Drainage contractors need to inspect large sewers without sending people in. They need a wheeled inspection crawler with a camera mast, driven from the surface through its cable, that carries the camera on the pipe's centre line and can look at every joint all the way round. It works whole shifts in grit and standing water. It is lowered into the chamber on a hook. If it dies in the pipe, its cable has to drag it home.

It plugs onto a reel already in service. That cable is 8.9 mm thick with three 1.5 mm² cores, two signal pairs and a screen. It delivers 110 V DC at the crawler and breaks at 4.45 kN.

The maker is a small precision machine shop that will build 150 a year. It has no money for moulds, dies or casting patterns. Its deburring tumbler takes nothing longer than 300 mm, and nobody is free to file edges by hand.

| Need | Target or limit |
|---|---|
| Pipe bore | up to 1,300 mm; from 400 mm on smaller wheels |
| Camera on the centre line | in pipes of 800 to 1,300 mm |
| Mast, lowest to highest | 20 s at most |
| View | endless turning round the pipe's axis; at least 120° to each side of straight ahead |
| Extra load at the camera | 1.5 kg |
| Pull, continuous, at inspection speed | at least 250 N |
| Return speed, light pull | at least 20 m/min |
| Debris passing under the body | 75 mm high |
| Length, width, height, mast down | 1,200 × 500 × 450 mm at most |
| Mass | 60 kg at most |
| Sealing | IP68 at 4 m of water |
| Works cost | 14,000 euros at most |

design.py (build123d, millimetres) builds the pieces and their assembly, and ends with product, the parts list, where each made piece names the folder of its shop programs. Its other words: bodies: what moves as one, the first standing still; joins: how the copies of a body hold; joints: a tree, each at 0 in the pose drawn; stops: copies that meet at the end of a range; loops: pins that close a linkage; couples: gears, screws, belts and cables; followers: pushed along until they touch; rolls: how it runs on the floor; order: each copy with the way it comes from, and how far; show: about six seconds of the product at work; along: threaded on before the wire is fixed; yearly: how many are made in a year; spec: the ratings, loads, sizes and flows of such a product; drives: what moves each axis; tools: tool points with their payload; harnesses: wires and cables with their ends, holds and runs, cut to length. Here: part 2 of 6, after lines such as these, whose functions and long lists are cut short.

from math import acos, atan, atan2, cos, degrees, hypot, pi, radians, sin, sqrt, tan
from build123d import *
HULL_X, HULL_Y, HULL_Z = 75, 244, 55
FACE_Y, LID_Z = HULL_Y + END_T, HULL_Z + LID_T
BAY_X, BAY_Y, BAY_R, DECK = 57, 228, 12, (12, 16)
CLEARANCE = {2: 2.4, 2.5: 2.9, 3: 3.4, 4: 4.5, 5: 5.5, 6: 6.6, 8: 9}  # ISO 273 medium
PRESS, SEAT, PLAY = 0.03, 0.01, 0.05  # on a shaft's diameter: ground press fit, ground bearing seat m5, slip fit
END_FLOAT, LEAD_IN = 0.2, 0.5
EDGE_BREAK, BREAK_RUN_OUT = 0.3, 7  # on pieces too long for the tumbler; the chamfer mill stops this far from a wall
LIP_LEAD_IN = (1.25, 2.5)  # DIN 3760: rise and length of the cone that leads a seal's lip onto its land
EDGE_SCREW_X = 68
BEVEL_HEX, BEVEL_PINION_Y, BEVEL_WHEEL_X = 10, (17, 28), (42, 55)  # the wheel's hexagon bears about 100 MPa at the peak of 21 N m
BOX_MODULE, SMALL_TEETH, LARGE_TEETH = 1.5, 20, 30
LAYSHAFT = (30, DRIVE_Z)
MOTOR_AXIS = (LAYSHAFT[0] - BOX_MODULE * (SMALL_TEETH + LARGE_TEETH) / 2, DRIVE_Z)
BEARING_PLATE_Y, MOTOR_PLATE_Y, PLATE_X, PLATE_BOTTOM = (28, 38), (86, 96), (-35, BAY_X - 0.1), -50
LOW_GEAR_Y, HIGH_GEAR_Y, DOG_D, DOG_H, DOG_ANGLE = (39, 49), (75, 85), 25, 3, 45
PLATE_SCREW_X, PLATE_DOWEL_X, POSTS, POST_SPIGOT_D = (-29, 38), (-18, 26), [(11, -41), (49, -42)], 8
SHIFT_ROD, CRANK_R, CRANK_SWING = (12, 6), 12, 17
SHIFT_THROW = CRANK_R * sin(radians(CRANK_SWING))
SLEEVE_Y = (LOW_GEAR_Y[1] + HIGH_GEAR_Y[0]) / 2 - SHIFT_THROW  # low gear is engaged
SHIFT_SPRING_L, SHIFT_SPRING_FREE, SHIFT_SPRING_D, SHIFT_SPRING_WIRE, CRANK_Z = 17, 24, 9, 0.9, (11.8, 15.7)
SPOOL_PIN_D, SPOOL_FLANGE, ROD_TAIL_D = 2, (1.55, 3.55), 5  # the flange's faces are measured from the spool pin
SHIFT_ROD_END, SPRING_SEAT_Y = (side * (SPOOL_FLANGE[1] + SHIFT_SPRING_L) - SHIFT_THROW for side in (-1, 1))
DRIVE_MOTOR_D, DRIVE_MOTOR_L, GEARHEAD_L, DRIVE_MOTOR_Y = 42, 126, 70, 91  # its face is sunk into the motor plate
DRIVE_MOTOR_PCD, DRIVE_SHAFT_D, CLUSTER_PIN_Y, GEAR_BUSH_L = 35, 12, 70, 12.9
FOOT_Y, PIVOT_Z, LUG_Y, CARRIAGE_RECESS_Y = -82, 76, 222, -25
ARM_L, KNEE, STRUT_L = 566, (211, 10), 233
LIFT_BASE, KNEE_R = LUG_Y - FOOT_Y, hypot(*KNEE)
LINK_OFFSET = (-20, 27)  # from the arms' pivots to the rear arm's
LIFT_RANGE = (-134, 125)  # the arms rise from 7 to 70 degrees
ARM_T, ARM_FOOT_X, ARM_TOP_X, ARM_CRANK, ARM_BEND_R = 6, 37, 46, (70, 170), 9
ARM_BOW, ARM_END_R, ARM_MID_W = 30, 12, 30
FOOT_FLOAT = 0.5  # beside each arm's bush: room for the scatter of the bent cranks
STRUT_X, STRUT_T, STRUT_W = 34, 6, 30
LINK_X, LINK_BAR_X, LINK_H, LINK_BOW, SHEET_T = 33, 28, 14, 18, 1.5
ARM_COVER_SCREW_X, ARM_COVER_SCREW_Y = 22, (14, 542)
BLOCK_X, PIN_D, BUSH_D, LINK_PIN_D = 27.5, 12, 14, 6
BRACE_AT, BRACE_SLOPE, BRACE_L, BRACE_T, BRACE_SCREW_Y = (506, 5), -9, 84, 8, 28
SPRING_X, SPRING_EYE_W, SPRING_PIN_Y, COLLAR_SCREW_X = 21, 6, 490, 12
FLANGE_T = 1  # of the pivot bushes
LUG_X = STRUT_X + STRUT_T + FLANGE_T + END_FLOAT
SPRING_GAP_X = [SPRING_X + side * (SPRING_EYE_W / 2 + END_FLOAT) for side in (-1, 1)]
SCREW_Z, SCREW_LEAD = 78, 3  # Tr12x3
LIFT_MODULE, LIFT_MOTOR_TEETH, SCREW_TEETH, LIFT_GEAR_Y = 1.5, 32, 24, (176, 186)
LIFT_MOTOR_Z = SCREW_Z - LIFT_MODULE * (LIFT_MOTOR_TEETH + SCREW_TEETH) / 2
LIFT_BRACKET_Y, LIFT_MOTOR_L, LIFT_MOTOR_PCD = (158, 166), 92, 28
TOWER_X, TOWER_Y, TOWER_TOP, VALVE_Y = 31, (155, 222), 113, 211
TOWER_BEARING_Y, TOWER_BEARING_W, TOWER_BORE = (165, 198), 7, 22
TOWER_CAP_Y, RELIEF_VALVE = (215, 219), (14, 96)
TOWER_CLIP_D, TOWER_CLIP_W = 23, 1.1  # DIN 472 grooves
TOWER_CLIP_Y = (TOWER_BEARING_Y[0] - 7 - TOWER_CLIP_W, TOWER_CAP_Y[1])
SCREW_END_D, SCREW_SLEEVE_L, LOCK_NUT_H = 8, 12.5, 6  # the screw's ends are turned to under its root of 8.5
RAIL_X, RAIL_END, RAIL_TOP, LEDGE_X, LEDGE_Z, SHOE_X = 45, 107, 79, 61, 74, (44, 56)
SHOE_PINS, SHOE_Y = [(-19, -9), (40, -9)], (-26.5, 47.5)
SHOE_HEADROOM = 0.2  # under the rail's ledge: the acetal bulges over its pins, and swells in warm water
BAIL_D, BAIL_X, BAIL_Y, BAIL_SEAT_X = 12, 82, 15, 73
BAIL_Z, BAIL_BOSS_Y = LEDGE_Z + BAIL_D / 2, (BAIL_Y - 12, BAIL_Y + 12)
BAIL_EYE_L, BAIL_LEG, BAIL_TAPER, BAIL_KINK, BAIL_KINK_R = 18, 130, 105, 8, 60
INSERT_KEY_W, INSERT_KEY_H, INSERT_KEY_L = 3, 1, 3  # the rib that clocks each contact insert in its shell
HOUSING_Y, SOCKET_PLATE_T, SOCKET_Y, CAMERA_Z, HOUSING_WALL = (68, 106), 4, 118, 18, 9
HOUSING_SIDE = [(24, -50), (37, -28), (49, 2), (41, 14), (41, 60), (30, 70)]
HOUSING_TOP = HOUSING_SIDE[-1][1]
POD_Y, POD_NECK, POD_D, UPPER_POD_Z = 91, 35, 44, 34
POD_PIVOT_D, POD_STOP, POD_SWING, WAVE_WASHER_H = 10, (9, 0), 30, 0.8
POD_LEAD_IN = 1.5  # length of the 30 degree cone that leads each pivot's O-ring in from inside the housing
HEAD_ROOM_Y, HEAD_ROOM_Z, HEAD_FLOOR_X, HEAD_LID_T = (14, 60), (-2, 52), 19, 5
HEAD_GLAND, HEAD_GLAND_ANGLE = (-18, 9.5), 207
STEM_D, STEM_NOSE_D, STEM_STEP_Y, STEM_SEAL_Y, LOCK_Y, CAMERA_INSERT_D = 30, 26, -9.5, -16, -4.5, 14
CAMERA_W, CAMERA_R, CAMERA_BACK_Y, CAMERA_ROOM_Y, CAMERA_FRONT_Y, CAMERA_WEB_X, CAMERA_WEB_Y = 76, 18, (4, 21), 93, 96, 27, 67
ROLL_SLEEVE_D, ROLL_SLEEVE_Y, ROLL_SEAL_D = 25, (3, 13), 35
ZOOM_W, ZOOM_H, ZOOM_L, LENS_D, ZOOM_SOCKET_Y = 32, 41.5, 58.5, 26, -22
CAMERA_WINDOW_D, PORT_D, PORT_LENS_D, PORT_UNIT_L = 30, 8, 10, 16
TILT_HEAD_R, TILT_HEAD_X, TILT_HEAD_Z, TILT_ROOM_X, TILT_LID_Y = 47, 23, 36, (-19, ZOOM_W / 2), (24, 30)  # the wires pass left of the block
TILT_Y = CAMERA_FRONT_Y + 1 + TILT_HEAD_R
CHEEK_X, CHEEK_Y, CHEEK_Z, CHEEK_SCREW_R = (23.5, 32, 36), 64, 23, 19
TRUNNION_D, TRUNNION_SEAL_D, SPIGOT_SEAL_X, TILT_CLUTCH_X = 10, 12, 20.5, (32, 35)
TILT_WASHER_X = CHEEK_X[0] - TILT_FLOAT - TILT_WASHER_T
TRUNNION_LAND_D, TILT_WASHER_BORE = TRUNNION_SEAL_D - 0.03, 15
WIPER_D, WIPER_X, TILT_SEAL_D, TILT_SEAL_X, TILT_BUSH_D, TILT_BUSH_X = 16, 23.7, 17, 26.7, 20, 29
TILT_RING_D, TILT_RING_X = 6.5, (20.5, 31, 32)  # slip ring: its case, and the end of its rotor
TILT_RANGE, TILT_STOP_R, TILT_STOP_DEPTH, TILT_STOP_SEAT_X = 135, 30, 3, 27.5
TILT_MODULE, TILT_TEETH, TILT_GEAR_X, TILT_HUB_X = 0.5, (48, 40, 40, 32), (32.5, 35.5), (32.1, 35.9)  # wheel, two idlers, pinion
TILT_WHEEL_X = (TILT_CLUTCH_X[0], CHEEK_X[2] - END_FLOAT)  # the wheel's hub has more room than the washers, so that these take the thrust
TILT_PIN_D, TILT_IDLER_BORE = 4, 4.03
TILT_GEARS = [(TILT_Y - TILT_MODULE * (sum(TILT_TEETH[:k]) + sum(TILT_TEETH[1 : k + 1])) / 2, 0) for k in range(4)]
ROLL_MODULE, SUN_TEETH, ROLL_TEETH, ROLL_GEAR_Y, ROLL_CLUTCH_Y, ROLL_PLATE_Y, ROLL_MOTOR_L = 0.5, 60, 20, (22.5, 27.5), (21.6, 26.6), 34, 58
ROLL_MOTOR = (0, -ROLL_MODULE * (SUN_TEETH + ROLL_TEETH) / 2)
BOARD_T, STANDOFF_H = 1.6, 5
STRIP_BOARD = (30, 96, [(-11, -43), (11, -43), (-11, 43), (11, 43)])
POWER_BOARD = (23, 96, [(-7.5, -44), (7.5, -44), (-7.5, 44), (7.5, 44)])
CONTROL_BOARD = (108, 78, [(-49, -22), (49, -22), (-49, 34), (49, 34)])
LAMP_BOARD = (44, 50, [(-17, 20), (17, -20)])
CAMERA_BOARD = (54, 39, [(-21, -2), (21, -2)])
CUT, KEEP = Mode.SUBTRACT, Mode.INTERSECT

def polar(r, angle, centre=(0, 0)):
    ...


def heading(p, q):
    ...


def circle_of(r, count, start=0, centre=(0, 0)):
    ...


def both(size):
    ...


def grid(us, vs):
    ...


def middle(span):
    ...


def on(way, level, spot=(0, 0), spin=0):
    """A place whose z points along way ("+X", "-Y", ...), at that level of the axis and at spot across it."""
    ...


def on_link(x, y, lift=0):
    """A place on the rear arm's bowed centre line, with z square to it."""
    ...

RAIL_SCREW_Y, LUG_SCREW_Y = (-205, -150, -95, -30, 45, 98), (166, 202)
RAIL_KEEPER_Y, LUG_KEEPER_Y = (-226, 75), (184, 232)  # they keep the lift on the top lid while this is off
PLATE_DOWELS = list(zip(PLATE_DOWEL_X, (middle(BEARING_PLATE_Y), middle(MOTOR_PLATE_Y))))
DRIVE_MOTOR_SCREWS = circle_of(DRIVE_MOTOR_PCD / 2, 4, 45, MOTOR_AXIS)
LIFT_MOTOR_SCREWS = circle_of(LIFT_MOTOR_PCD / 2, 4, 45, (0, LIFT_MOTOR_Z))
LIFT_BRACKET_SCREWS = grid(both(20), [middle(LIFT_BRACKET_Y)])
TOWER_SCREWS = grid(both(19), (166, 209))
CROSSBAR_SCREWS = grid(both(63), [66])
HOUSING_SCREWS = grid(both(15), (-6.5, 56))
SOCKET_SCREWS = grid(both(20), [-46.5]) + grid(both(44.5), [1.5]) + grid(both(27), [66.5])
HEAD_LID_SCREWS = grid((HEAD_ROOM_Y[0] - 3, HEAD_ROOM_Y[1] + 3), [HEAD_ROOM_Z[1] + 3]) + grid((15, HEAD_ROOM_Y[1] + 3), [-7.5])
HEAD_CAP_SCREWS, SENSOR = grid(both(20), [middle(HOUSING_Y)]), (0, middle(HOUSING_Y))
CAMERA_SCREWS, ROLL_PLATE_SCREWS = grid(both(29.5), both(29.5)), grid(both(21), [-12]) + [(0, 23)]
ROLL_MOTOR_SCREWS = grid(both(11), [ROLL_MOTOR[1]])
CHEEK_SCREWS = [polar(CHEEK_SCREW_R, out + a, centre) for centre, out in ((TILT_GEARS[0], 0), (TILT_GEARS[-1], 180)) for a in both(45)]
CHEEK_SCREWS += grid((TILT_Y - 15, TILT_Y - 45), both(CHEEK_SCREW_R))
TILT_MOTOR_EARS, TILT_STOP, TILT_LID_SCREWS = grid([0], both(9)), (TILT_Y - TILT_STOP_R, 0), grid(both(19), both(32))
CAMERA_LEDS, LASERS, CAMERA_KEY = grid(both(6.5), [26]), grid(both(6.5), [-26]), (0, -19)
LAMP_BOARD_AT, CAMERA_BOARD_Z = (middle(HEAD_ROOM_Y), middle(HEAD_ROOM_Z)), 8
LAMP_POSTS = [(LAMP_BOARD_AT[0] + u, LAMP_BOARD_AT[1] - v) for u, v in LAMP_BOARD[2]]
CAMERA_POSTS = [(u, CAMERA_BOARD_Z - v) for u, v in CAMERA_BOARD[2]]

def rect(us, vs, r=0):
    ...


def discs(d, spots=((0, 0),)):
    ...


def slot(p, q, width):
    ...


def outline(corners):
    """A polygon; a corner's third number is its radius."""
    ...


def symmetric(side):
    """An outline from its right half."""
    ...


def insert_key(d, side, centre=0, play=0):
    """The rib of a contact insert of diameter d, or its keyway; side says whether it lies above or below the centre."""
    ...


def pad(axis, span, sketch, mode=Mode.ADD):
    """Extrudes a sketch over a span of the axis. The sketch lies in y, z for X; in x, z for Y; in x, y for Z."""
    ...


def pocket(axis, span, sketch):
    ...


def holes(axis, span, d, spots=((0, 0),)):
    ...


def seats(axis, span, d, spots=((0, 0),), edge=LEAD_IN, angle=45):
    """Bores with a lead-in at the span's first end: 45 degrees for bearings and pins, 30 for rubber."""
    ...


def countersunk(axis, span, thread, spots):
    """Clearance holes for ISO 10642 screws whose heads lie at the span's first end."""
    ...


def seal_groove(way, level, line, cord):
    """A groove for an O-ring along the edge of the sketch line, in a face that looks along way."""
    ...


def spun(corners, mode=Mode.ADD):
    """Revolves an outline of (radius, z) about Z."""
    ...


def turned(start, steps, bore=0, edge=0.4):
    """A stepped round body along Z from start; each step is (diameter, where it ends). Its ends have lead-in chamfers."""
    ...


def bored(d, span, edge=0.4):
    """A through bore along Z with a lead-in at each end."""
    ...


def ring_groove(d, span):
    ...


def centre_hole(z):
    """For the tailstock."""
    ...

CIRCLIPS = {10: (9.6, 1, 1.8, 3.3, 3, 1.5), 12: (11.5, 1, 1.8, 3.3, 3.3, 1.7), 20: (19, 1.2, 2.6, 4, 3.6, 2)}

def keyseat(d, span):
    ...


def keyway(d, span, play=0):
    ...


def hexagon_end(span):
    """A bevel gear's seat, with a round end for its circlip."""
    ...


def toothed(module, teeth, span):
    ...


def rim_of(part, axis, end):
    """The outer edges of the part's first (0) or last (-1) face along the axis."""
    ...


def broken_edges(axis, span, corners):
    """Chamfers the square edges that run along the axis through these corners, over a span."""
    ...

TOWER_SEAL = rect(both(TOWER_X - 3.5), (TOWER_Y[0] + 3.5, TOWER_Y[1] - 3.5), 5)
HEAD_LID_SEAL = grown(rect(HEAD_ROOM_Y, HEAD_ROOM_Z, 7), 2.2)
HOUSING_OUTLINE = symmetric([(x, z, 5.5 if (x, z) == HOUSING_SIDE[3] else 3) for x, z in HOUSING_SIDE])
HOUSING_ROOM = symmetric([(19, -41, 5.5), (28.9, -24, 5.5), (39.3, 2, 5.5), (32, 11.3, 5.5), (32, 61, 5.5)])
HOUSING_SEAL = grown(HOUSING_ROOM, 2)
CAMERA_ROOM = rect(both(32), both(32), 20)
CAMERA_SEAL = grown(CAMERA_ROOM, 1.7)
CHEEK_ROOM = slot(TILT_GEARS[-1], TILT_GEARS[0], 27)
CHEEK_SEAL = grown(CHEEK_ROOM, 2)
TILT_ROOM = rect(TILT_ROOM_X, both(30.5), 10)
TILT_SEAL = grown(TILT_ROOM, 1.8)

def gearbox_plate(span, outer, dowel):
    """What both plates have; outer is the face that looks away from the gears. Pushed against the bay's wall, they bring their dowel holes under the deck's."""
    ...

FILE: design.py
def make_bearing_plate():
    with BuildPart() as plate:
        gearbox_plate(BEARING_PLATE_Y, BEARING_PLATE_Y[0], PLATE_DOWELS[0])
        holes("Y", BEARING_PLATE_Y, 18, [MOTOR_AXIS])
        seats("Y", (BEARING_PLATE_Y[0], BEARING_PLATE_Y[0] + 7), 22, [MOTOR_AXIS])
    return plate.part


def make_motor_plate():
    with BuildPart() as plate:
        gearbox_plate(MOTOR_PLATE_Y, MOTOR_PLATE_Y[1], PLATE_DOWELS[1])
        holes("Y", MOTOR_PLATE_Y, 22, [MOTOR_AXIS])
        seats("Y", (MOTOR_PLATE_Y[1], DRIVE_MOTOR_Y), DRIVE_MOTOR_D + 0.5, [MOTOR_AXIS])
        countersunk("Y", MOTOR_PLATE_Y, 4, DRIVE_MOTOR_SCREWS)
    return plate.part


def make_gearbox_post():
    """Its spigots align the two plates."""
    start, end = BEARING_PLATE_Y[1] - 6, MOTOR_PLATE_Y[0] + 6
    with BuildPart() as post:
        turned(start, [(POST_SPIGOT_D - 0.02, BEARING_PLATE_Y[1]), (10, MOTOR_PLATE_Y[0]), (POST_SPIGOT_D - 0.02, end)])
        holes("Z", (start, start + 11), 5)
        holes("Z", (end - 11, end), 5)
    return post.part


def make_cluster_gear():
    with BuildPart() as gear:
        turned(BEARING_PLATE_Y[0], [(8 + SEAT, BEARING_PLATE_Y[0] + 7), (12, LOW_GEAR_Y[1]), (20, HIGH_GEAR_Y[1]), (18, HIGH_GEAR_Y[1] + 3)])
        toothed(BOX_MODULE, SMALL_TEETH, LOW_GEAR_Y)
        toothed(BOX_MODULE, LARGE_TEETH, HIGH_GEAR_Y)
        holes("Z", (CLUSTER_PIN_Y - 10, HIGH_GEAR_Y[1] + 3), DRIVE_SHAFT_D)
        holes("Y", both(10), 4, [(0, CLUSTER_PIN_Y)])
    return gear.part


def dog_gaps(span, start):
    """Leaves three dogs, the first centred on start."""
    for dog in range(start, start + 360, 120):
        pocket("Z", span, outline([(0, 0), polar(DOG_D, dog + DOG_ANGLE / 2), polar(DOG_D, dog + 120 - DOG_ANGLE / 2)]))


def loose_gear(teeth):
    """A gear that runs free on the layshaft until the sleeve takes its dogs. z = 0 is the face that carries them."""
    width = LOW_GEAR_Y[1] - LOW_GEAR_Y[0]
    turned(0, [(DOG_D, DOG_H)], bore=17, edge=0)
    dog_gaps((0, DOG_H), 0)
    toothed(BOX_MODULE, teeth, (-width, 0))
    holes("Z", (-width, 0), 15)


def make_low_gear():
    with BuildPart() as gear:
        loose_gear(LARGE_TEETH)
    return gear.part


def make_high_gear():
    with BuildPart() as gear:
        loose_gear(SMALL_TEETH)
    return gear.part


def make_gear_bush():
    with BuildPart() as bush:
        turned(0, [(15 + PRESS, GEAR_BUSH_L)], bore=12.1, edge=0.3)
    return bush.part


def make_dog_sleeve():
    with BuildPart() as sleeve:
        turned(-9, [(DOG_D, -6), (30, 6), (DOG_D, 9)], bore=16, edge=0)
        ring_groove(24, both(2.5))
        dog_gaps((-9, DOG_H - 9), 60)
        dog_gaps((9 - DOG_H, 9), 60)
        keyway(16, both(9), PLAY)
    return sleeve.part


def make_layshaft():
    centre = middle((LOW_GEAR_Y[1], HIGH_GEAR_Y[0]))
    with BuildPart() as shaft:
        turned(BEVEL_PINION_Y[1], [(12 + SEAT, LOW_GEAR_Y[1] + 0.1), (16 - PLAY, HIGH_GEAR_Y[0] - 0.1), (12 + SEAT, MOTOR_PLATE_Y[1] + 3)], edge=0.3)
        hexagon_end(BEVEL_PINION_Y)
        ring_groove(CIRCLIPS[12][0], (MOTOR_PLATE_Y[1], MOTOR_PLATE_Y[1] + 1.1))
        centre_hole(MOTOR_PLATE_Y[1] + 3)
        keyseat(16, (centre - 8, centre + 8))
    return shaft.part


def make_shift_fork():
    """Its origin lies on the layshaft, with x toward the shift rod."""
    reach = hypot(SHIFT_ROD[0] - LAYSHAFT[0], SHIFT_ROD[1] - LAYSHAFT[1])
    with BuildPart() as fork:
        pad("Z", both(2.4), outline([(-3, -16, 1), (10, -16, 8), (20, -5.5, 6), (reach + 5.5, -5.5, 5), (reach + 5.5, 5.5, 5), (20, 5.5, 6), (10, 16, 8), (-3, 16, 1)]))
        pocket("Z", both(2.4), slot((-20, 0), (0, 0), 24.6))
        holes("Z", both(2.4), 8, [(reach, 0)])
        holes("Y", both(5.5), 2, [(reach, 0)])
    return fork.part


def make_shift_rod():
    """z runs forward, and -y is up."""
    with BuildPart() as rod:
        turned(SHIFT_ROD_END, [(ROD_TAIL_D - PLAY, SPRING_SEAT_Y + 1), (8 - PLAY, MOTOR_PLATE_Y[1])])
        holes("Z", (SHIFT_ROD_END, SHIFT_ROD_END + 8), 3)
        holes("X", both(ROD_TAIL_D), SPOOL_PIN_D, [(0, -SHIFT_THROW)])
        with Locations(Rot(0, 0, -heading(LAYSHAFT, SHIFT_ROD)) * on("+Y", 0, (0, SLEEVE_Y))):
            Cylinder(1, 10, mode=CUT)
    return rod.part


def make_shift_spool():
    """One half of the spool in which the crank's pin runs. Its spring holds it against the rod's cross pin, so that it gives way only past the full preload."""
    nose, (face, back) = SPOOL_PIN_D / 2, SPOOL_FLANGE
    with BuildPart() as spool:
        spun([(0, nose), (3.3, nose), (3.7, face), (5.5, face), (5.5, back), (3.5, back), (3.5, back + 5.5), (3, back + 6), (0, back + 6)])
        bored(ROD_TAIL_D, (nose, back + 6), 0.2)
    return spool.part


def make_shift_spring():
    return make_ring(SHIFT_SPRING_D - 2 * SHIFT_SPRING_WIRE, SHIFT_SPRING_D, SHIFT_SPRING_L)


def make_shift_crank():
    with BuildPart() as crank:
        turned(0, [(12, CRANK_Z[0]), (30, CRANK_Z[1])], bore=6)
        holes("Z", CRANK_Z, 3, circle_of(CRANK_R, 2))
        holes("Y", (0, 7), 4, [(0, 4)])
    return crank.part


# ---------------------------------------------------------------- lift drive and frame


def make_lift_bracket():
    with BuildPart() as bracket:
        pad("Y", LIFT_BRACKET_Y, symmetric([(25, DECK[1]), (25, HULL_Z - 1, 6)]))
        holes("Y", LIFT_BRACKET_Y, 18, [(0, LIFT_MOTOR_Z)])
        countersunk("Y", LIFT_BRACKET_Y[::-1], 3, LIFT_MOTOR_SCREWS)
        holes("Z", (DECK[1], DECK[1] + 9), 4, LIFT_BRACKET_SCREWS)
    return bracket.part


def lift_gear(teeth, bore):
    width = LIFT_GEAR_Y[1] - LIFT_GEAR_Y[0]
    toothed(LIFT_MODULE, teeth, (0, width))
    pad("Z", (width, width + 8), discs(18))
    bored(bore, (0, width + 8))
    holes("Y", both(9), 3, [(0, width + 4)])


def make_lift_motor_gear():
    with BuildPart() as gear:
        lift_gear(LIFT_MOTOR_TEETH, 8)
    return gear.part


def make_screw_gear():
    with BuildPart() as gear:
        lift_gear(SCREW_TEETH, SCREW_END_D)
    return gear.part


def make_screw_spacer():
    """One on each side of the gear: the lock nut tightens on a solid stack, and not on the bearings' balls."""
    with BuildPart() as sleeve:
        turned(0, [(12, LIFT_GEAR_Y[0] - TOWER_BEARING_Y[0] - TOWER_BEARING_W)], bore=SCREW_END_D + 0.1, edge=0.2)
    return sleeve.part


def make_tower():
    axis = [(0, SCREW_Z)]
    with BuildPart() as tower:
        pad("Z", (LID_Z, TOWER_TOP), rect(both(TOWER_X), TOWER_Y, 3))
        chamfer(rim_of(tower, Axis.Z, -1), 2)
        pocket("Z", (LID_Z, SCREW_Z + 21), rect(both(22), (LIFT_GEAR_Y[0] - 2, LIFT_GEAR_Y[1] + 10), 5.5))
        seal_groove("-Z", LID_Z, TOWER_SEAL, 1.5)
        holes("Y", TOWER_Y, 18, axis)
        seats("Y", (TOWER_Y[0], TOWER_BEARING_Y[0] + TOWER_BEARING_W), TOWER_BORE, axis, angle=30)
        seats("Y", (TOWER_Y[1], TOWER_BEARING_Y[1]), TOWER_BORE, axis, angle=30)
        for y in TOWER_CLIP_Y:
            holes("Y", (y, y + TOWER_CLIP_W), TOWER_CLIP_D, axis)  # circlips hold the seal and the cap against the fill gas
        holes("Y", (TOWER_Y[1], TOWER_Y[1] - 11), 8, [RELIEF_VALVE])
        holes("Y", (TOWER_Y[1], LIFT_GEAR_Y[1]), 3.5, [RELIEF_VALVE])
        holes("Z", (LID_Z, LID_Z + 10), 4, TOWER_SCREWS)
        holes("Z", (TOWER_TOP, TOWER_TOP - 13), 8, [(0, VALVE_Y)])
        holes("Z", (TOWER_TOP, SCREW_Z), 3.5, [(0, VALVE_Y)])
    return tower.part


def make_right_rail():
    """The closed end of its groove stops the raised lift; the lowered one rests with its strut on the pad beside it, and so spares the screw."""
    screws, stop, base = grid([EDGE_SCREW_X], RAIL_SCREW_Y), FOOT_Y + LIFT_RANGE[1] + SHOE_Y[1], LIFT_BASE - LIFT_RANGE[0]
    slope = acos((base**2 + STRUT_L**2 - KNEE_R**2) / (2 * base * STRUT_L))
    rest = [(y, PIVOT_Z + (LUG_Y - y) * tan(slope) - STRUT_W / 2 / cos(slope)) for y in (RAIL_END, stop)]
    with BuildPart() as rail:
        pad("Y", (-HULL_Y, RAIL_END), outline([(SHOE_X[1], LID_Z), (HULL_X, LID_Z), (HULL_X, LEDGE_Z), (LEDGE_X, LEDGE_Z), (LEDGE_X, RAIL_TOP),
                                               (RAIL_X, RAIL_TOP), (RAIL_X, LEDGE_Z), (SHOE_X[1], LEDGE_Z)]))
        pad("X", (RAIL_X, SHOE_X[1]), outline([(stop, LID_Z), (RAIL_END, LID_Z), (RAIL_END, RAIL_TOP), (stop - 5, RAIL_TOP), (stop - 5, LEDGE_Z), (stop, LEDGE_Z, 3.2)]))
        pad("X", (STRUT_X, RAIL_X), outline([(stop, LID_Z), (RAIL_END, LID_Z), *rest]))
        pad("Z", (LEDGE_Z, BAIL_Z + 8), rect((SHOE_X[1], HULL_X), BAIL_BOSS_Y))
        chamfer(rim_of(rail, Axis.Z, -1), EDGE_BREAK)
        for span in ((-HULL_Y, BAIL_BOSS_Y[0] - BREAK_RUN_OUT), (BAIL_BOSS_Y[1] + BREAK_RUN_OUT, RAIL_END)):
            broken_edges("Y", span, [(HULL_X, LEDGE_Z), (LEDGE_X, RAIL_TOP)])
        broken_edges("Y", (-HULL_Y, stop - 5 - BREAK_RUN_OUT), grid([RAIL_X], (LEDGE_Z, RAIL_TOP)))
        holes("X", (HULL_X, BAIL_SEAT_X), 8, [(BAIL_Y, BAIL_Z)])  # the bail screw's shoulder bears here
        holes("X", (BAIL_SEAT_X, BAIL_SEAT_X - 14.5), 6, [(BAIL_Y, BAIL_Z)])
        holes("Z", (LID_Z, LID_Z + 10), 4, grid([EDGE_SCREW_X], RAIL_KEEPER_Y))
        holes("Z", (LID_Z, LEDGE_Z), CLEARANCE[6], screws)
        holes("Z", (LEDGE_Z - 6.5, LEDGE_Z), 11, screws)
        holes("Y", (-HULL_Y, 10 - HULL_Y), 4, CROSSBAR_SCREWS[1:])
    return rail.part


def make_left_rail():
    with BuildPart() as rail:
        mirror(make_right_rail(), Plane.YZ)
    return rail.part


def make_crossbar():
    span = (-FACE_Y, -HULL_Y)
    with BuildPart() as bar:
        pad("Y", span, symmetric([(HULL_X, HULL_Z), (HULL_X, LEDGE_Z, 2), (LEDGE_X, LEDGE_Z, 4), (54, 87, 4)]))
        pocket("Y", span, rect(both(38), (HULL_Z - 7, LID_Z + 6), 3.2))  # drains the lid
        seats("Y", span, 10, [(0, SCREW_Z)], 0.3)
        countersunk("Y", span, 4, CROSSBAR_SCREWS)
    return bar.part


def make_right_lug():
    screws, top = grid([EDGE_SCREW_X], LUG_SCREW_Y), 93
    with BuildPart() as lug:
        pad("X", (LUG_X, HULL_X), outline([(TOWER_Y[0], LID_Z), (HULL_Y, LID_Z), (HULL_Y, 72, 4), (LUG_Y + 4, top, 10), (TOWER_Y[0], top, 2)]))
        pocket("Y", (TOWER_Y[0], 190), outline([(40, 66), (53, top + 1), (40, top + 1)]))
        holes("X", (STRUT_X, 60), 10, [(LUG_Y, PIVOT_Z)])
        holes("Y", (TOWER_Y[0], TOWER_Y[0] + 3), 5, [(66, top - 6)])
        holes("Z", (LID_Z, top), CLEARANCE[6], screws)
        holes("Z", (LEDGE_Z - 6.5, top), 11, screws)
        holes("Z", (LID_Z, LID_Z + 10), 4, grid([EDGE_SCREW_X], LUG_KEEPER_Y))
    return lug.part


def make_left_lug():
    with BuildPart() as lug:
        mirror(make_right_lug(), Plane.YZ)
    return lug.part


def make_carriage():
    """Its origin is the arms' foot pivot."""
    (y, z), axis = LINK_OFFSET, [(0, SCREW_Z - PIVOT_Z)]
    with BuildPart() as carriage:
        pad("X", both(BLOCK_X), outline([(y - 6.5, -15), (48, -15), (48, 17, 3), (y + 6.5, 17, 3.5), (y + 6.5, z), (y - 6.5, z)]))
        pad("X", both(BLOCK_X), discs(13, [LINK_OFFSET]))
        seats("X", (BLOCK_X, -BLOCK_X), LINK_PIN_D, [LINK_OFFSET], 0.3)
        pocket("Y", (y - 6.5, CARRIAGE_RECESS_Y), rect(both(19), (-20, 22), 3.2))
        holes("Y", (y - 6.5, 48), 13, axis)
        holes("Y", (24, 48), 20, axis)  # nut
        holes("Y", (38, 48), 4, grid(both(16), [SCREW_Z - PIVOT_Z]))
        holes("Y", (y - 6.5, y + 3), 4, grid(both(13), [15]))  # blanked off
        for side in both(1):
            seats("X", (side * BLOCK_X, side * 13), PIN_D)
            seats("X", (side * BLOCK_X, side * 13), 8, SHOE_PINS, 0.3)
    return carriage.part


def make_shoe():
    span = (SHOE_X[0], SHOE_X[1] - 0.1)
    with BuildPart() as shoe:
        pad("X", span, rect(SHOE_Y, (LID_Z - PIVOT_Z + 0.05, LEDGE_Z - PIVOT_Z - SHOE_HEADROOM), 3.5))
        holes("X", span, 7.9, SHOE_PINS)
    return shoe.part


def make_foot_pin():
    with BuildPart() as pin:
        turned(14, [(PIN_D + PRESS, BLOCK_X), (18, ARM_FOOT_X - FLANGE_T - FOOT_FLOAT), (PIN_D - PLAY, ARM_FOOT_X + ARM_T)])
    return pin.part


def make_strut_pin():
    with BuildPart() as pin:
        turned(STRUT_X - 2.4, [(18, STRUT_X - END_FLOAT), (PIN_D - PLAY, LUG_X), (10 + PRESS, 58)])
    return pin.part


def make_cross_shaft():
    end = ARM_TOP_X + ARM_T - 0.3
    with BuildPart() as shaft:
        turned(-end, [(10 - PLAY, -ARM_TOP_X), (PIN_D - PLAY, ARM_TOP_X), (10 - PLAY, end)])
        for side in both(1):
            holes("Z", (side * end, side * (end - 15)), 6)
    return shaft.part


def spacer(start, end):
    """A sleeve on a cross shaft."""
    with BuildPart() as sleeve:
        turned(start, [(16, end)], bore=PIN_D + 0.2, edge=0.3)
    return sleeve.part


def make_knee_spacer():
    return spacer(*both(SPRING_GAP_X[0]))


def make_spring_spacer():
    return spacer(SPRING_GAP_X[1], STRUT_X - END_FLOAT)


def make_strut_spacer():
    return spacer(LUG_X, ARM_TOP_X)


def make_head_spacer():
    return spacer(BLOCK_X + END_FLOAT, ARM_TOP_X)


def make_pin_collar():
    """It parts the gas springs' upper eyes, and its set screw keeps their pin in."""
    with BuildPart() as collar:
        turned(-SPRING_GAP_X[0], [(13, SPRING_GAP_X[0])], bore=8, edge=0.3)
        holes("Y", (0, -7), 2.5, [(0, COLLAR_SCREW_X)])
    return collar.part


# ---------------------------------------------------------------- arms

BRACE = Pos(0, *BRACE_AT) * Rot(BRACE_SLOPE, 0, 0)
BRACE_SCREWS = [polar(r, BRACE_SLOPE, BRACE_AT) for r in both(BRACE_SCREW_Y)]


def arm_outline():
    with BuildSketch() as sketch:
        with BuildLine():
            for side in both(1):
                ThreePointArc((0, side * ARM_END_R), (ARM_L / 2, ARM_BOW + side * ARM_MID_W / 2), (ARM_L, side * ARM_END_R))
            ThreePointArc((0, ARM_END_R), (-ARM_END_R, 0), (0, -ARM_END_R))
            ThreePointArc((ARM_L, ARM_END_R), (ARM_L + ARM_END_R, 0), (ARM_L, -ARM_END_R))
        make_face()
        add(outline([(KNEE[0] - 50, 20), (KNEE[0], KNEE[1] - 14, 20), (KNEE[0] + 50, 24)]))  # the strut's eye
    return sketch.sketch


def make_right_arm():
    (low, high), outer = ARM_CRANK, ARM_BEND_R + ARM_T
    lag = ARM_T * tan(atan((ARM_TOP_X - ARM_FOOT_X) / (high - low)) / 2)
    through = (ARM_TOP_X + ARM_T, ARM_FOOT_X)
    with BuildPart() as arm:
        pad("X", (ARM_FOOT_X - 1, ARM_TOP_X + ARM_T + 1), arm_outline())
        pad("Z", both(60), outline([(ARM_FOOT_X, -20), (ARM_FOOT_X + ARM_T, -20), (ARM_FOOT_X + ARM_T, low - lag, ARM_BEND_R),
                                    (ARM_TOP_X + ARM_T, high - lag, outer), (ARM_TOP_X + ARM_T, ARM_L + 20), (ARM_TOP_X, ARM_L + 20),
                                    (ARM_TOP_X, high, ARM_BEND_R), (ARM_FOOT_X, low, outer)]), KEEP)
        cut_edges = arm.edges().filter_by(Axis.X, reverse=True).filter_by(Axis.Z, reverse=True)
        chamfer(cut_edges.filter_by_position(Axis.Y, 0, ARM_L), EDGE_BREAK)  # the brush takes the two round ends as well
        holes("X", through, BUSH_D)
        holes("X", through, 10, [KNEE, (ARM_L, 0)])
        countersunk("X", through, 4, BRACE_SCREWS)
    return arm.part


def make_left_arm():
    with BuildPart() as arm:
        mirror(make_right_arm(), Plane.YZ)
    return arm.part


def make_arm_brace():
    with BuildPart() as brace:
        Box(2 * ARM_TOP_X, BRACE_L, BRACE_T)
        pocket("Z", both(BRACE_T), slot((0, 8), (0, BRACE_L), 24))  # room for the lift cable
        for side in both(1):
            holes("X", (side * ARM_TOP_X, side * (ARM_TOP_X - 10)), 4, grid(both(BRACE_SCREW_Y), [0]))
    return brace.part


STRUT_CLIPS = [(175, 4)]


def make_strut():
    with BuildPart() as strut:
        pad("X", both(STRUT_T / 2), slot((0, 0), (STRUT_L, 0), STRUT_W))
        holes("X", both(STRUT_T), BUSH_D, [(0, 0), (STRUT_L, 0)])
        holes("X", both(STRUT_T), 3, STRUT_CLIPS)
    return strut.part


LINK_WEB_Y = (150, 290, 385)
LINK_CLIP_X = 7


def make_rear_arm(chamfered=True):
    """The hollow second link of the parallelogram. Its origin is its lower pivot."""
    top_boss = ARM_COVER_SCREW_Y[1]
    with BuildPart() as arm:
        with BuildSketch(Plane.YZ):
            with BuildLine(mode=Mode.PRIVATE):
                bow = ThreePointArc((0, 0), (ARM_L / 2, LINK_BOW), (ARM_L, 0))
            SlotArc(bow, LINK_H)
        extrude(amount=LINK_X, both=True)
        if chamfered:
            chamfer(rim_of(arm, Axis.X, 0) + rim_of(arm, Axis.X, -1), EDGE_BREAK)
        pocket("Z", both(40), rect(both(LINK_BAR_X), (-20, 10), 3.2))
        for start, end in zip((15, *LINK_WEB_Y), LINK_WEB_Y):
            pocket("Z", both(40), rect(both(LINK_BAR_X), (start + 6, end - 6), 6))
        pocket("Z", both(40), symmetric([(LINK_BAR_X, LINK_WEB_Y[-1] + 6, 6), (LINK_BAR_X, SPRING_PIN_Y - 12, 3.2), (SPRING_GAP_X[1], SPRING_PIN_Y - 8),
                                         (SPRING_GAP_X[1], top_boss - 8, 3.2), (16, top_boss - 8), (16, top_boss + 5), (LINK_BAR_X, top_boss + 5, 3.2),
                                         (LINK_BAR_X, ARM_L + 20)]))
        holes("X", both(LINK_X), 8, [(0, 0), (ARM_L, 0), (SPRING_PIN_Y, on_link(0, SPRING_PIN_Y).position.Z)])
        with Locations(*[on_link(x, y) for x, y in grid(both(ARM_COVER_SCREW_X), ARM_COVER_SCREW_Y)]):
            Cylinder(2, LINK_H + 1, mode=CUT)
        with Locations(*[on_link(LINK_CLIP_X, y) for y in LINK_WEB_Y[1:]]):
            Cylinder(1.5, LINK_H + 1, mode=CUT)
    return arm.part

def make_arm_cover():
    with BuildPart() as cover:
        with BuildSketch(Plane.YZ):
            with BuildLine():
                under, over = [ThreePointArc(*[tuple(on_link(0, y, lift).position)[1:] for y in (0, ARM_L / 2, ARM_L)])
                               for lift in (LINK_H / 2, LINK_H / 2 + SHEET_T)]
                Line(under @ 0, over @ 0)
                Line(under @ 1, over @ 1)
            make_face()
        extrude(amount=LINK_X, both=True)
        chamfer(cover.edges().filter_by(lambda edge: edge.length > LINK_X), EDGE_BREAK)
        with Locations(*[on_link(x, y, LINK_H / 2) for x, y in grid(both(ARM_COVER_SCREW_X), ARM_COVER_SCREW_Y)]):
            Cylinder(CLEARANCE[4] / 2, 4 * SHEET_T, mode=CUT)
    return cover.part


BAIL_BOW_R = (BAIL_X - BAIL_KINK_R * (1 - cos(radians(BAIL_KINK))) - BAIL_TAPER * sin(radians(BAIL_KINK))) / cos(radians(BAIL_KINK))


def make_bail():
    """The crawler hangs from it in the manhole. Its origin lies midway between its pivots."""
    with BuildPart() as bail:
        with BuildLine() as path:
            leg = Line((BAIL_X, -BAIL_EYE_L), (BAIL_X, -BAIL_EYE_L - BAIL_LEG))
            for radius, angle, straight in ((BAIL_KINK_R, BAIL_KINK, BAIL_TAPER), (BAIL_BOW_R, 180 - 2 * BAIL_KINK, BAIL_TAPER), (BAIL_KINK_R, BAIL_KINK, BAIL_LEG)):
                bend = JernArc(leg @ 1, leg % 1, radius, -angle)
                leg = Line(bend @ 1, bend @ 1 + (bend % 1) * straight)
        with BuildSketch(Plane(on("-Y", -BAIL_EYE_L, (BAIL_X, 0)))):
            Circle(BAIL_D / 2)
        sweep(path=path.wire())
    return bail.part


def make_bail_eye():
    with BuildPart() as eye:
        turned(-9, [(13.5, BAIL_EYE_L)], edge=1)
        holes("X", both(7), 8.2)
    return eye.part


# ---------------------------------------------------------------- head and lamps

HEAD_GLAND_PLACE = Pos(0, *HEAD_GLAND) * Rot(HEAD_GLAND_ANGLE - 90, 0, 0)
LOWER_POD = [middle(pair) for pair in zip(*HOUSING_SIDE[1:3])]
LOWER_POD_ANGLE = heading(*HOUSING_SIDE[1:3]) - 90
POD_SEATS = [Pos(side * x, POD_Y, z) * Rot(0, side * (90 - angle), 0)
             for side in (1, -1) for x, z, angle in ((HOUSING_SIDE[3][0], UPPER_POD_Z, 0), (*LOWER_POD, LOWER_POD_ANGLE))]
HEAD_WAY = (-6, 40)


def make_head_block():
    (y, z), front = LINK_OFFSET, HOUSING_Y[0]
    upper, lower = (polar(r, HEAD_GLAND_ANGLE + 90, HEAD_GLAND) for r in (-14, 24.13))
    with BuildPart() as block:
        pad("X", both(BLOCK_X), outline([upper, (lower[0], -12, 10), (front, -12), (front, 60), (y + 7, 60, 5), (y + 7, z + 6.5, 6.2), (y, z + 6.5), (y, z)]))
        pad("X", both(BLOCK_X), discs(13, [LINK_OFFSET]))
        holes("X", both(BLOCK_X), LINK_PIN_D, [LINK_OFFSET])
        holes("X", both(BLOCK_X), BUSH_D)
        pocket("X", (-BLOCK_X, HEAD_FLOOR_X), rect(HEAD_ROOM_Y, HEAD_ROOM_Z, 7))  # lamp driver
        seal_groove("-X", -BLOCK_X, HEAD_LID_SEAL, 1.5)
        holes("X", (-BLOCK_X, 9 - BLOCK_X), 3, HEAD_LID_SCREWS)
        holes("X", (HEAD_FLOOR_X, HEAD_FLOOR_X + 6), 3, LAMP_POSTS)
        holes("Y", (front, front - 9), 3, HOUSING_SCREWS)
        holes("Y", (front, HEAD_ROOM_Y[1] - 3), 14, [HEAD_WAY])
        holes("Y", (front, front - 1.1), 23, [HEAD_WAY])
        with Locations(HEAD_GLAND_PLACE):
            Cylinder(4, 10, align=(Align.CENTER, Align.CENTER, Align.MAX), mode=CUT)
            Cylinder(3.25, 40, align=(Align.CENTER, Align.CENTER, Align.MAX), mode=CUT)
    return block.part


def make_head_lid():
    """At 1 bar it lifts 0.02 mm between its screws, of the seal's 0.4 mm squeeze."""
    span, front = (-BLOCK_X - HEAD_LID_T, -BLOCK_X), HOUSING_Y[0] - 0.3
    with BuildPart() as lid:
        pad("X", span, outline([(8.6, -12, 3), (front, -12, 3), (front, 60, 3), (4, 60, 3), (4, 13, 3), (8.6, 6, 3)]))
        countersunk("X", span, 3, HEAD_LID_SCREWS)
    return lid.part


def make_head_housing():
    back, front = HOUSING_Y
    with BuildPart() as housing:
        pad("Y", HOUSING_Y, HOUSING_OUTLINE)
        chamfer(rim_of(housing, Axis.Y, 0), 1.5)
        pocket("Y", (back + 4, front), HOUSING_ROOM)
        seal_groove("+Y", front, HOUSING_SEAL, 1)
        holes("Y", (back, back + 4), CLEARANCE[3], HOUSING_SCREWS)
        holes("Y", (back, back + 4), 14, [HEAD_WAY])
        holes("Y", (front, front - 8.5), 2.5, SOCKET_SCREWS)
        holes("Z", (HOUSING_TOP, HOUSING_TOP - HOUSING_WALL), 14, [SENSOR])
        holes("Z", (HOUSING_TOP, HOUSING_TOP - 7), 3, HEAD_CAP_SCREWS)
        holes("Z", (HOUSING_SIDE[0][1], HOUSING_SIDE[0][1] + HOUSING_WALL), 8, [SENSOR])  # fill valve
        with Locations(*POD_SEATS):
            Cylinder(POD_PIVOT_D / 2, HOUSING_WALL + 1, align=(Align.CENTER, Align.CENTER, Align.MAX), mode=CUT)
            with Locations((0, 0, 1 - HOUSING_WALL)):
                Cone(POD_PIVOT_D / 2 + POD_LEAD_IN * tan(radians(30)), POD_PIVOT_D / 2, POD_LEAD_IN, align=(Align.CENTER, Align.CENTER, Align.MAX), mode=CUT)
            with Locations(POD_STOP):
                Cylinder(1, 4.5, align=(Align.CENTER, Align.CENTER, Align.MAX), mode=CUT)
    return housing.part


def make_socket_plate():
    back, face, axis = HOUSING_Y[1], HOUSING_Y[1] + SOCKET_PLATE_T, [(0, CAMERA_Z)]
    with BuildPart() as plate:
        pad("Y", (back, face), HOUSING_OUTLINE)
        pad("Y", (face, SOCKET_Y), discs(48, axis))
        pad("Y", (SOCKET_Y - 26, back), discs(37, axis))
        seats("Y", (SOCKET_Y, SOCKET_Y + STEM_STEP_Y - 0.5), STEM_D, axis, 0.75, 30)
        seats("Y", (SOCKET_Y + STEM_STEP_Y - 0.5, SOCKET_Y - 20.5), STEM_NOSE_D, axis, 0.75, 30)  # the O-ring passes the lock holes untouched
        holes("Y", (SOCKET_Y - 26, SOCKET_Y), CAMERA_INSERT_D, axis)
        pocket("Y", (SOCKET_Y - 26, SOCKET_Y), insert_key(CAMERA_INSERT_D, -1, CAMERA_Z))
        holes("Y", (SOCKET_Y - 5.5, SOCKET_Y), 3.1, [(CAMERA_KEY[0], CAMERA_Z + CAMERA_KEY[1])])
        countersunk("Y", (face, back), 2.5, SOCKET_SCREWS)
        with Locations(*[Pos(0, SOCKET_Y, CAMERA_Z) * lock * Pos(0, 0, 19) for lock in BALL_LOCKS]):
            Cylinder(3, 12, mode=CUT)
    return plate.part


def make_head_cap():
    span = (HOUSING_TOP + 9, HOUSING_TOP)
    with BuildPart() as cap:
        pad("Z", span, rect(both(27), (HOUSING_Y[0] + 1.5, HOUSING_Y[1]), 5))
        chamfer(rim_of(cap, Axis.Z, -1), 2)
        holes("Z", span, 14, [SENSOR])
        holes("Z", (HOUSING_TOP, HOUSING_TOP + 4.1), 20, [SENSOR])  # presses the sensor's flange onto its O-ring
        countersunk("Z", span, 3, HEAD_CAP_SCREWS)
    return cap.part


def make_lamp_pod():
    """z runs out along its pivot, y along its beam."""
    axis = [(0, POD_NECK)]
    with BuildPart() as pod:
        with BuildSketch(Plane.XZ):
            with BuildLine():
                right, left = (polar(POD_D / 2, angle, axis[0]) for angle in (-15, 195))
                ThreePointArc(right, (0, POD_NECK + POD_D / 2), left)
                Polyline(left, (-13.4, 0), (13.4, 0), right)
            make_face()
        extrude(amount=13, both=True)
        chamfer(rim_of(pod, Axis.Y, 0), 4)
        pad("Y", (13, 34), discs(POD_D, axis))
        holes("Y", (-7, 34), 32, axis)
        holes("Y", (15, 34), 35, axis)
        holes("Y", (29, 34), 39, axis)
        holes("Z", (0, POD_NECK), POD_PIVOT_D - 1)
        pocket("Z", (0, 3), slot(*grid([8.4], both(3.7)), 4))  # the stop pin's travel here is the lamp's swing
    return pod.part


def make_lamp_pivot():
    under_head = -HOUSING_WALL - WAVE_WASHER_H
    with BuildPart() as pivot:
        turned(under_head - 2, [(18, under_head), (POD_PIVOT_D - PLAY, 0), (POD_PIVOT_D - 1 + PRESS, 12)], bore=4)
        ring_groove(POD_PIVOT_D - 1.6, (-4, -2.5))
    return pivot.part


# ---------------------------------------------------------------- camera

BALL_LOCKS = [Pos(0, LOCK_Y, 0) * Rot(0, 120 * k, 0) for k in range(3)]


def make_camera_stem():
    with BuildPart() as stem:
        turned(-20, [(STEM_NOSE_D - PLAY, STEM_STEP_Y), (STEM_D - PLAY, 0), (45, ROLL_SLEEVE_Y[0]), (20 + SEAT, CAMERA_BACK_Y[1]), (20 - PLAY, ROLL_PLATE_Y - 3)], bore=12.5)
        ring_groove(STEM_D - 3, (LOCK_Y - 1.5, LOCK_Y + 1.5))  # for the three locking balls
        ring_groove(STEM_NOSE_D - 2.3, (STEM_SEAL_Y - 1, STEM_SEAL_Y + 1))
        ring_groove(19, ROLL_CLUTCH_Y)
        ring_groove(CIRCLIPS[20][0], (ROLL_GEAR_Y[1], ROLL_GEAR_Y[1] + 1.3))
        holes("Z", (-20, -12), CAMERA_INSERT_D)
        pocket("Z", (-20, INSERT_KEY_L - 20), insert_key(CAMERA_INSERT_D, 1))
        holes("Z", (0, 3), 3, [(CAMERA_KEY[0], -CAMERA_KEY[1])])  # the key enters 1.5 mm before the contacts
    return stem.part


def make_roll_sleeve():
    """Hardened and ground for the roll seal, whose lips climb the cone at its front."""
    (start, end), land, bore, (rise, cone) = ROLL_SLEEVE_Y, ROLL_SLEEVE_D / 2, (20 + 2 * PLAY) / 2, LIP_LEAD_IN
    with BuildPart() as sleeve:
        spun([(bore, start + LEAD_IN), (bore + LEAD_IN, start), (land, start), (land, end - cone), (land - rise, end), (bore, end)])
    return sleeve.part


def camera_outline():
    return rect(both(CAMERA_W / 2), both(CAMERA_W / 2), CAMERA_R)


def make_camera_back():
    with BuildPart() as back:
        pad("Y", CAMERA_BACK_Y, camera_outline())
        holes("Y", CAMERA_BACK_Y, 31)
        seats("Y", (CAMERA_BACK_Y[0], CAMERA_BACK_Y[0] + 7), ROLL_SEAL_D, edge=0.4, angle=30)
        seats("Y", (CAMERA_BACK_Y[1], CAMERA_BACK_Y[1] - 8), 36)
        countersunk("Y", CAMERA_BACK_Y, 3, CAMERA_SCREWS)
        holes("Y", (CAMERA_BACK_Y[1] - 10.5, CAMERA_BACK_Y[1]), 3, ROLL_PLATE_SCREWS)
    return back.part


def make_roll_plate():
    """Clamps the crossed roller bearing, and carries the roll motor and the board."""
    span = (ROLL_PLATE_Y, CAMERA_BACK_Y[1])
    with BuildPart() as plate:
        pad("Y", span, discs(58))
        holes("Y", (span[1], ROLL_PLATE_Y - 2.5), 33)
        holes("Y", span, 13, [ROLL_MOTOR])
        holes("Y", span, 16)
        countersunk("Y", span, 3, ROLL_PLATE_SCREWS)
        holes("Y", span, 2, ROLL_MOTOR_SCREWS)
        holes("Y", span, 3, CAMERA_POSTS)
    return plate.part


def make_sun_gear():
    """It sits on a tolerance ring, which slips at 1 N m when the camera is knocked round."""
    with BuildPart() as gear:
        toothed(ROLL_MODULE, SUN_TEETH, ROLL_GEAR_Y)
        pad("Z", (CAMERA_BACK_Y[1], ROLL_GEAR_Y[0]), discs(25))
        bored(20, (CAMERA_BACK_Y[1], ROLL_GEAR_Y[1]))
    return gear.part


def make_roll_pinion():
    with BuildPart() as gear:
        toothed(ROLL_MODULE, ROLL_TEETH, ROLL_GEAR_Y)
        holes("Z", ROLL_GEAR_Y, 3)
    return gear.part


def make_camera_fork():
    """The tilt gears lie in its right cheek, and the tilt head's wires in its left. Wiper, seal and bush stand still in their bores."""
    back, (inner, floor, seat), pivot, motor = CAMERA_BACK_Y[1], CHEEK_X, TILT_GEARS[:1], TILT_GEARS[-1]
    with BuildPart() as fork:
        pad("Y", (back, CAMERA_FRONT_Y), camera_outline())
        for side, way in ((1, "+X"), (-1, "-X")):
            pad("X", (side * inner, side * seat), slot((CAMERA_ROOM_Y, 0), pivot[0], 2 * CHEEK_Z))
            pocket("X", (side * seat, side * CAMERA_W), rect((CHEEK_Y, TILT_Y), both(CAMERA_W)))
            pocket("X", (side * floor, side * seat), CHEEK_ROOM)
            seal_groove(way, side * seat, CHEEK_SEAL, 1)
            seats("X", (side * floor, side * TILT_BUSH_X), TILT_BUSH_D, pivot, 0.3)
            seats("X", (side * TILT_BUSH_X, side * TILT_SEAL_X), TILT_SEAL_D, pivot, 0.3, 30)
            seats("X", (side * TILT_SEAL_X, side * inner), WIPER_D, pivot, 0.3, 30)
            holes("X", (side * seat, side * (seat - 6)), 2.5, CHEEK_SCREWS)
            holes("X", (side * floor, side * CAMERA_WEB_X), 6 if side > 0 else 10, [motor])  # the motor's pilot, or the way for the wires
        countersunk("X", (floor, CAMERA_WEB_X), 2, [(motor[0] + y, z) for y, z in TILT_MOTOR_EARS])
        holes("X", (floor, floor - 5), TILT_PIN_D, TILT_GEARS[1:3])
        holes("X", (floor, inner), 3, [TILT_STOP])
        holes("X", (floor, TILT_STOP_SEAT_X), 8.5, [TILT_STOP])
        pocket("Y", (back, CAMERA_WEB_Y), CAMERA_ROOM)
        pocket("Y", (back, CAMERA_ROOM_Y), rect(both(CAMERA_WEB_X), both(32), 20))
        seal_groove("-Y", back, CAMERA_SEAL, 1)
        holes("Y", (back, back + 11), 3, CAMERA_SCREWS)
        holes("Z", (-CAMERA_W / 2, -30), 8, [(0, 42)])  # fill valve
    return fork.part


def make_cheek_cover():
    span = (CAMERA_W / 2, CHEEK_X[2])
    with BuildPart() as cover:
        pad("X", span, rect((CHEEK_Y + 0.3, TILT_Y), both(CHEEK_Z)))
        pad("X", span, discs(2 * CHEEK_Z, [(TILT_Y, 0)]))
        countersunk("X", span, 2.5, CHEEK_SCREWS)
    return cover.part


def make_tilt_head():
    """Its origin is where the roll and tilt axes cross. It is open to the front, so that the zoom block and its wires go in once it hangs in the fork.

    The stop screw runs in the groove in its right side, whose ends give the tilt its zero."""
    rim, floor, end = TILT_LID_Y[0], TILT_LID_Y[0] - ZOOM_L - 0.5, 180 - TILT_RANGE + degrees(0.25 / TILT_STOP_R)
    upper = [(rim, TILT_HEAD_Z), (0, TILT_HEAD_Z, 30), (floor - 3, 28.5, 5)]
    with BuildSketch() as groove:
        SlotArc(Edge.make_three_point_arc(*[polar(TILT_STOP_R, angle) for angle in (end, 180, -end)]), 3.5)
    with BuildPart() as head:
        pad("X", both(TILT_HEAD_X), outline(upper + [(y, -z, *radius) for y, z, *radius in reversed(upper)]))
        pocket("Y", (rim, floor), rect(TILT_ROOM_X, both(26), 5.2))
        pocket("Y", (rim, 2), TILT_ROOM)  # for the LEDs and lasers
        seal_groove("+Y", rim, TILT_SEAL, 1)
        holes("Y", (rim, rim - 8), 2.5, TILT_LID_SCREWS)
        pocket("X", (TILT_HEAD_X, TILT_HEAD_X - TILT_STOP_DEPTH), groove.sketch)
        for side in both(1):
            holes("X", (side * TILT_HEAD_X, side * TILT_WASHER_X), 24.2)
            pad("X", (side * TILT_HEAD_X, side * TILT_WASHER_X), discs(TILT_WASHER_BORE - 0.2))  # the trunnion's cone is bonded in this boss's lead-in
            seats("X", (side * TILT_HEAD_X, 0), TRUNNION_D, edge=(TILT_HEAD_X - TILT_WASHER_X) * tan(radians(30)), angle=30)
    return head.part


def make_tilt_lid():
    """It centres the zoom block's lens behind the window, and carries two LEDs above it and two lasers below."""
    face = TILT_LID_Y[1]
    with BuildPart() as lid:
        pad("Y", TILT_LID_Y, rect(both(TILT_HEAD_X), both(TILT_HEAD_Z), 1))
        holes("Y", TILT_LID_Y, LENS_D)
        holes("Y", (face - 3, face), CAMERA_WINDOW_D)
        holes("Y", TILT_LID_Y, PORT_D, CAMERA_LEDS + LASERS)
        holes("Y", (face - 2, face), PORT_LENS_D, CAMERA_LEDS + LASERS)
        countersunk("Y", TILT_LID_Y[::-1], 2.5, TILT_LID_SCREWS)
    return lid.part


def trunnion(start, end_d, end):
    """Hardened and ground. It goes through bush, seal and wiper into the head; a cone leads them from its spigot onto its land."""
    spigot, land, shoulder = (TRUNNION_D + PRESS) / 2, TRUNNION_LAND_D / 2, TILT_WHEEL_X[0]
    spun([(0, start), (spigot - 0.3, start), (spigot, start + 0.3), (spigot, TILT_WASHER_X), (land, TILT_WASHER_X + 2), (land, shoulder),
          (end_d / 2, shoulder), (end_d / 2, end - 0.3), (end_d / 2 - 0.3, end), (0, end)])
    ring_groove(TRUNNION_D - 1.6, (SPIGOT_SEAL_X - 0.75, SPIGOT_SEAL_X + 0.75))


def d_shape(play=0):
    """The tilt motor's 3 mm shaft with its flat."""
    with BuildSketch() as sketch:
        Circle((3 - play) / 2)
        add(rect((1 - play / 2, 2), both(2)), mode=CUT)
    return sketch.sketch


def make_drive_trunnion():
    """Pressed into the head, and drawn again by its tapped hole. Its wheel sits on a tolerance ring, which slips at 0.5 N m."""
    end = TILT_WHEEL_X[1]
    with BuildPart() as pin:
        trunnion(TILT_ROOM_X[1] + END_FLOAT, TRUNNION_D - PLAY, end)
        ring_groove(TRUNNION_D - 1, TILT_CLUTCH_X)
        holes("Z", (end - 9, end), 4)
    return pin.part


def make_lead_trunnion():
    """Pressed into the head, and pushed out again from inside. It holds the slip ring for the zoom block, the LEDs and the lasers."""
    start, end = -TILT_ROOM_X[0], CHEEK_X[1] + 1
    with BuildPart() as pin:
        trunnion(start, TRUNNION_SEAL_D + 3, end)
        bored(TILT_RING_D + 2 * PLAY, (start, end), 0.5)
    return pin.part


def make_trunnion_bush():
    """It bears the trunnion, and closes the seal's groove."""
    with BuildPart() as bush:
        turned(TILT_BUSH_X, [(TILT_BUSH_D + PRESS, TILT_WHEEL_X[0] - END_FLOAT)], bore=TRUNNION_SEAL_D, edge=0.3)
    return bush.part


def tilt_gear(teeth, hub, span=TILT_HUB_X):
    """Its hub stands between the cheek's floor and cover."""
    toothed(TILT_MODULE, teeth, TILT_GEAR_X)
    pad("Z", span, discs(hub))


def make_tilt_wheel():
    with BuildPart() as gear:
        tilt_gear(TILT_TEETH[0], 15, TILT_WHEEL_X)
        bored(TRUNNION_D, TILT_WHEEL_X, 0.3)
    return gear.part


def make_tilt_idler():
    with BuildPart() as gear:
        tilt_gear(TILT_TEETH[1], 8)
        bored(TILT_IDLER_BORE, TILT_HUB_X, 0.3)
    return gear.part


def make_tilt_pinion():
    with BuildPart() as gear:
        tilt_gear(TILT_TEETH[-1], 8)
        pocket("Z", TILT_HUB_X, d_shape())
    return gear.part


# ---------------------------------------------------------------- boards


def bare_board(size, cable_hole=None):
    width, length, mounts = size
    with BuildPart() as board:
        pad("Z", (0, BOARD_T), rect(both(width / 2), both(length / 2), 5))
        holes("Z", (0, BOARD_T), 3.2, mounts)
        if cable_hole:
            holes("Z", (0, BOARD_T), 7, [cable_hole])
    return board.part


def make_power_board():
    return bare_board(POWER_BOARD)


def make_motor_driver():
    return bare_board(STRIP_BOARD)


def make_lift_driver():
    return bare_board(STRIP_BOARD)


def make_controller():
    return bare_board(CONTROL_BOARD)


def make_lamp_driver():
    return bare_board(LAMP_BOARD)


def make_camera_board():
    return bare_board(CAMERA_BOARD, (0, CAMERA_BOARD_Z))


# ---------------------------------------------------------------- bought parts

SCREW_HEADS = {2: (3.8, 1.5), 2.5: (4.5, 2), 3: (5.5, 2.5), 4: (7, 3), 5: (8.5, 4), 6: (10, 5), 8: (13, 6)}  # ISO 4762: head, key
SMALL_KEYS = {2: 1.3, 2.5: 1.5, 3: 2, 4: 2.5, 5: 3, 6: 4}  # ISO 10642 and ISO 7380
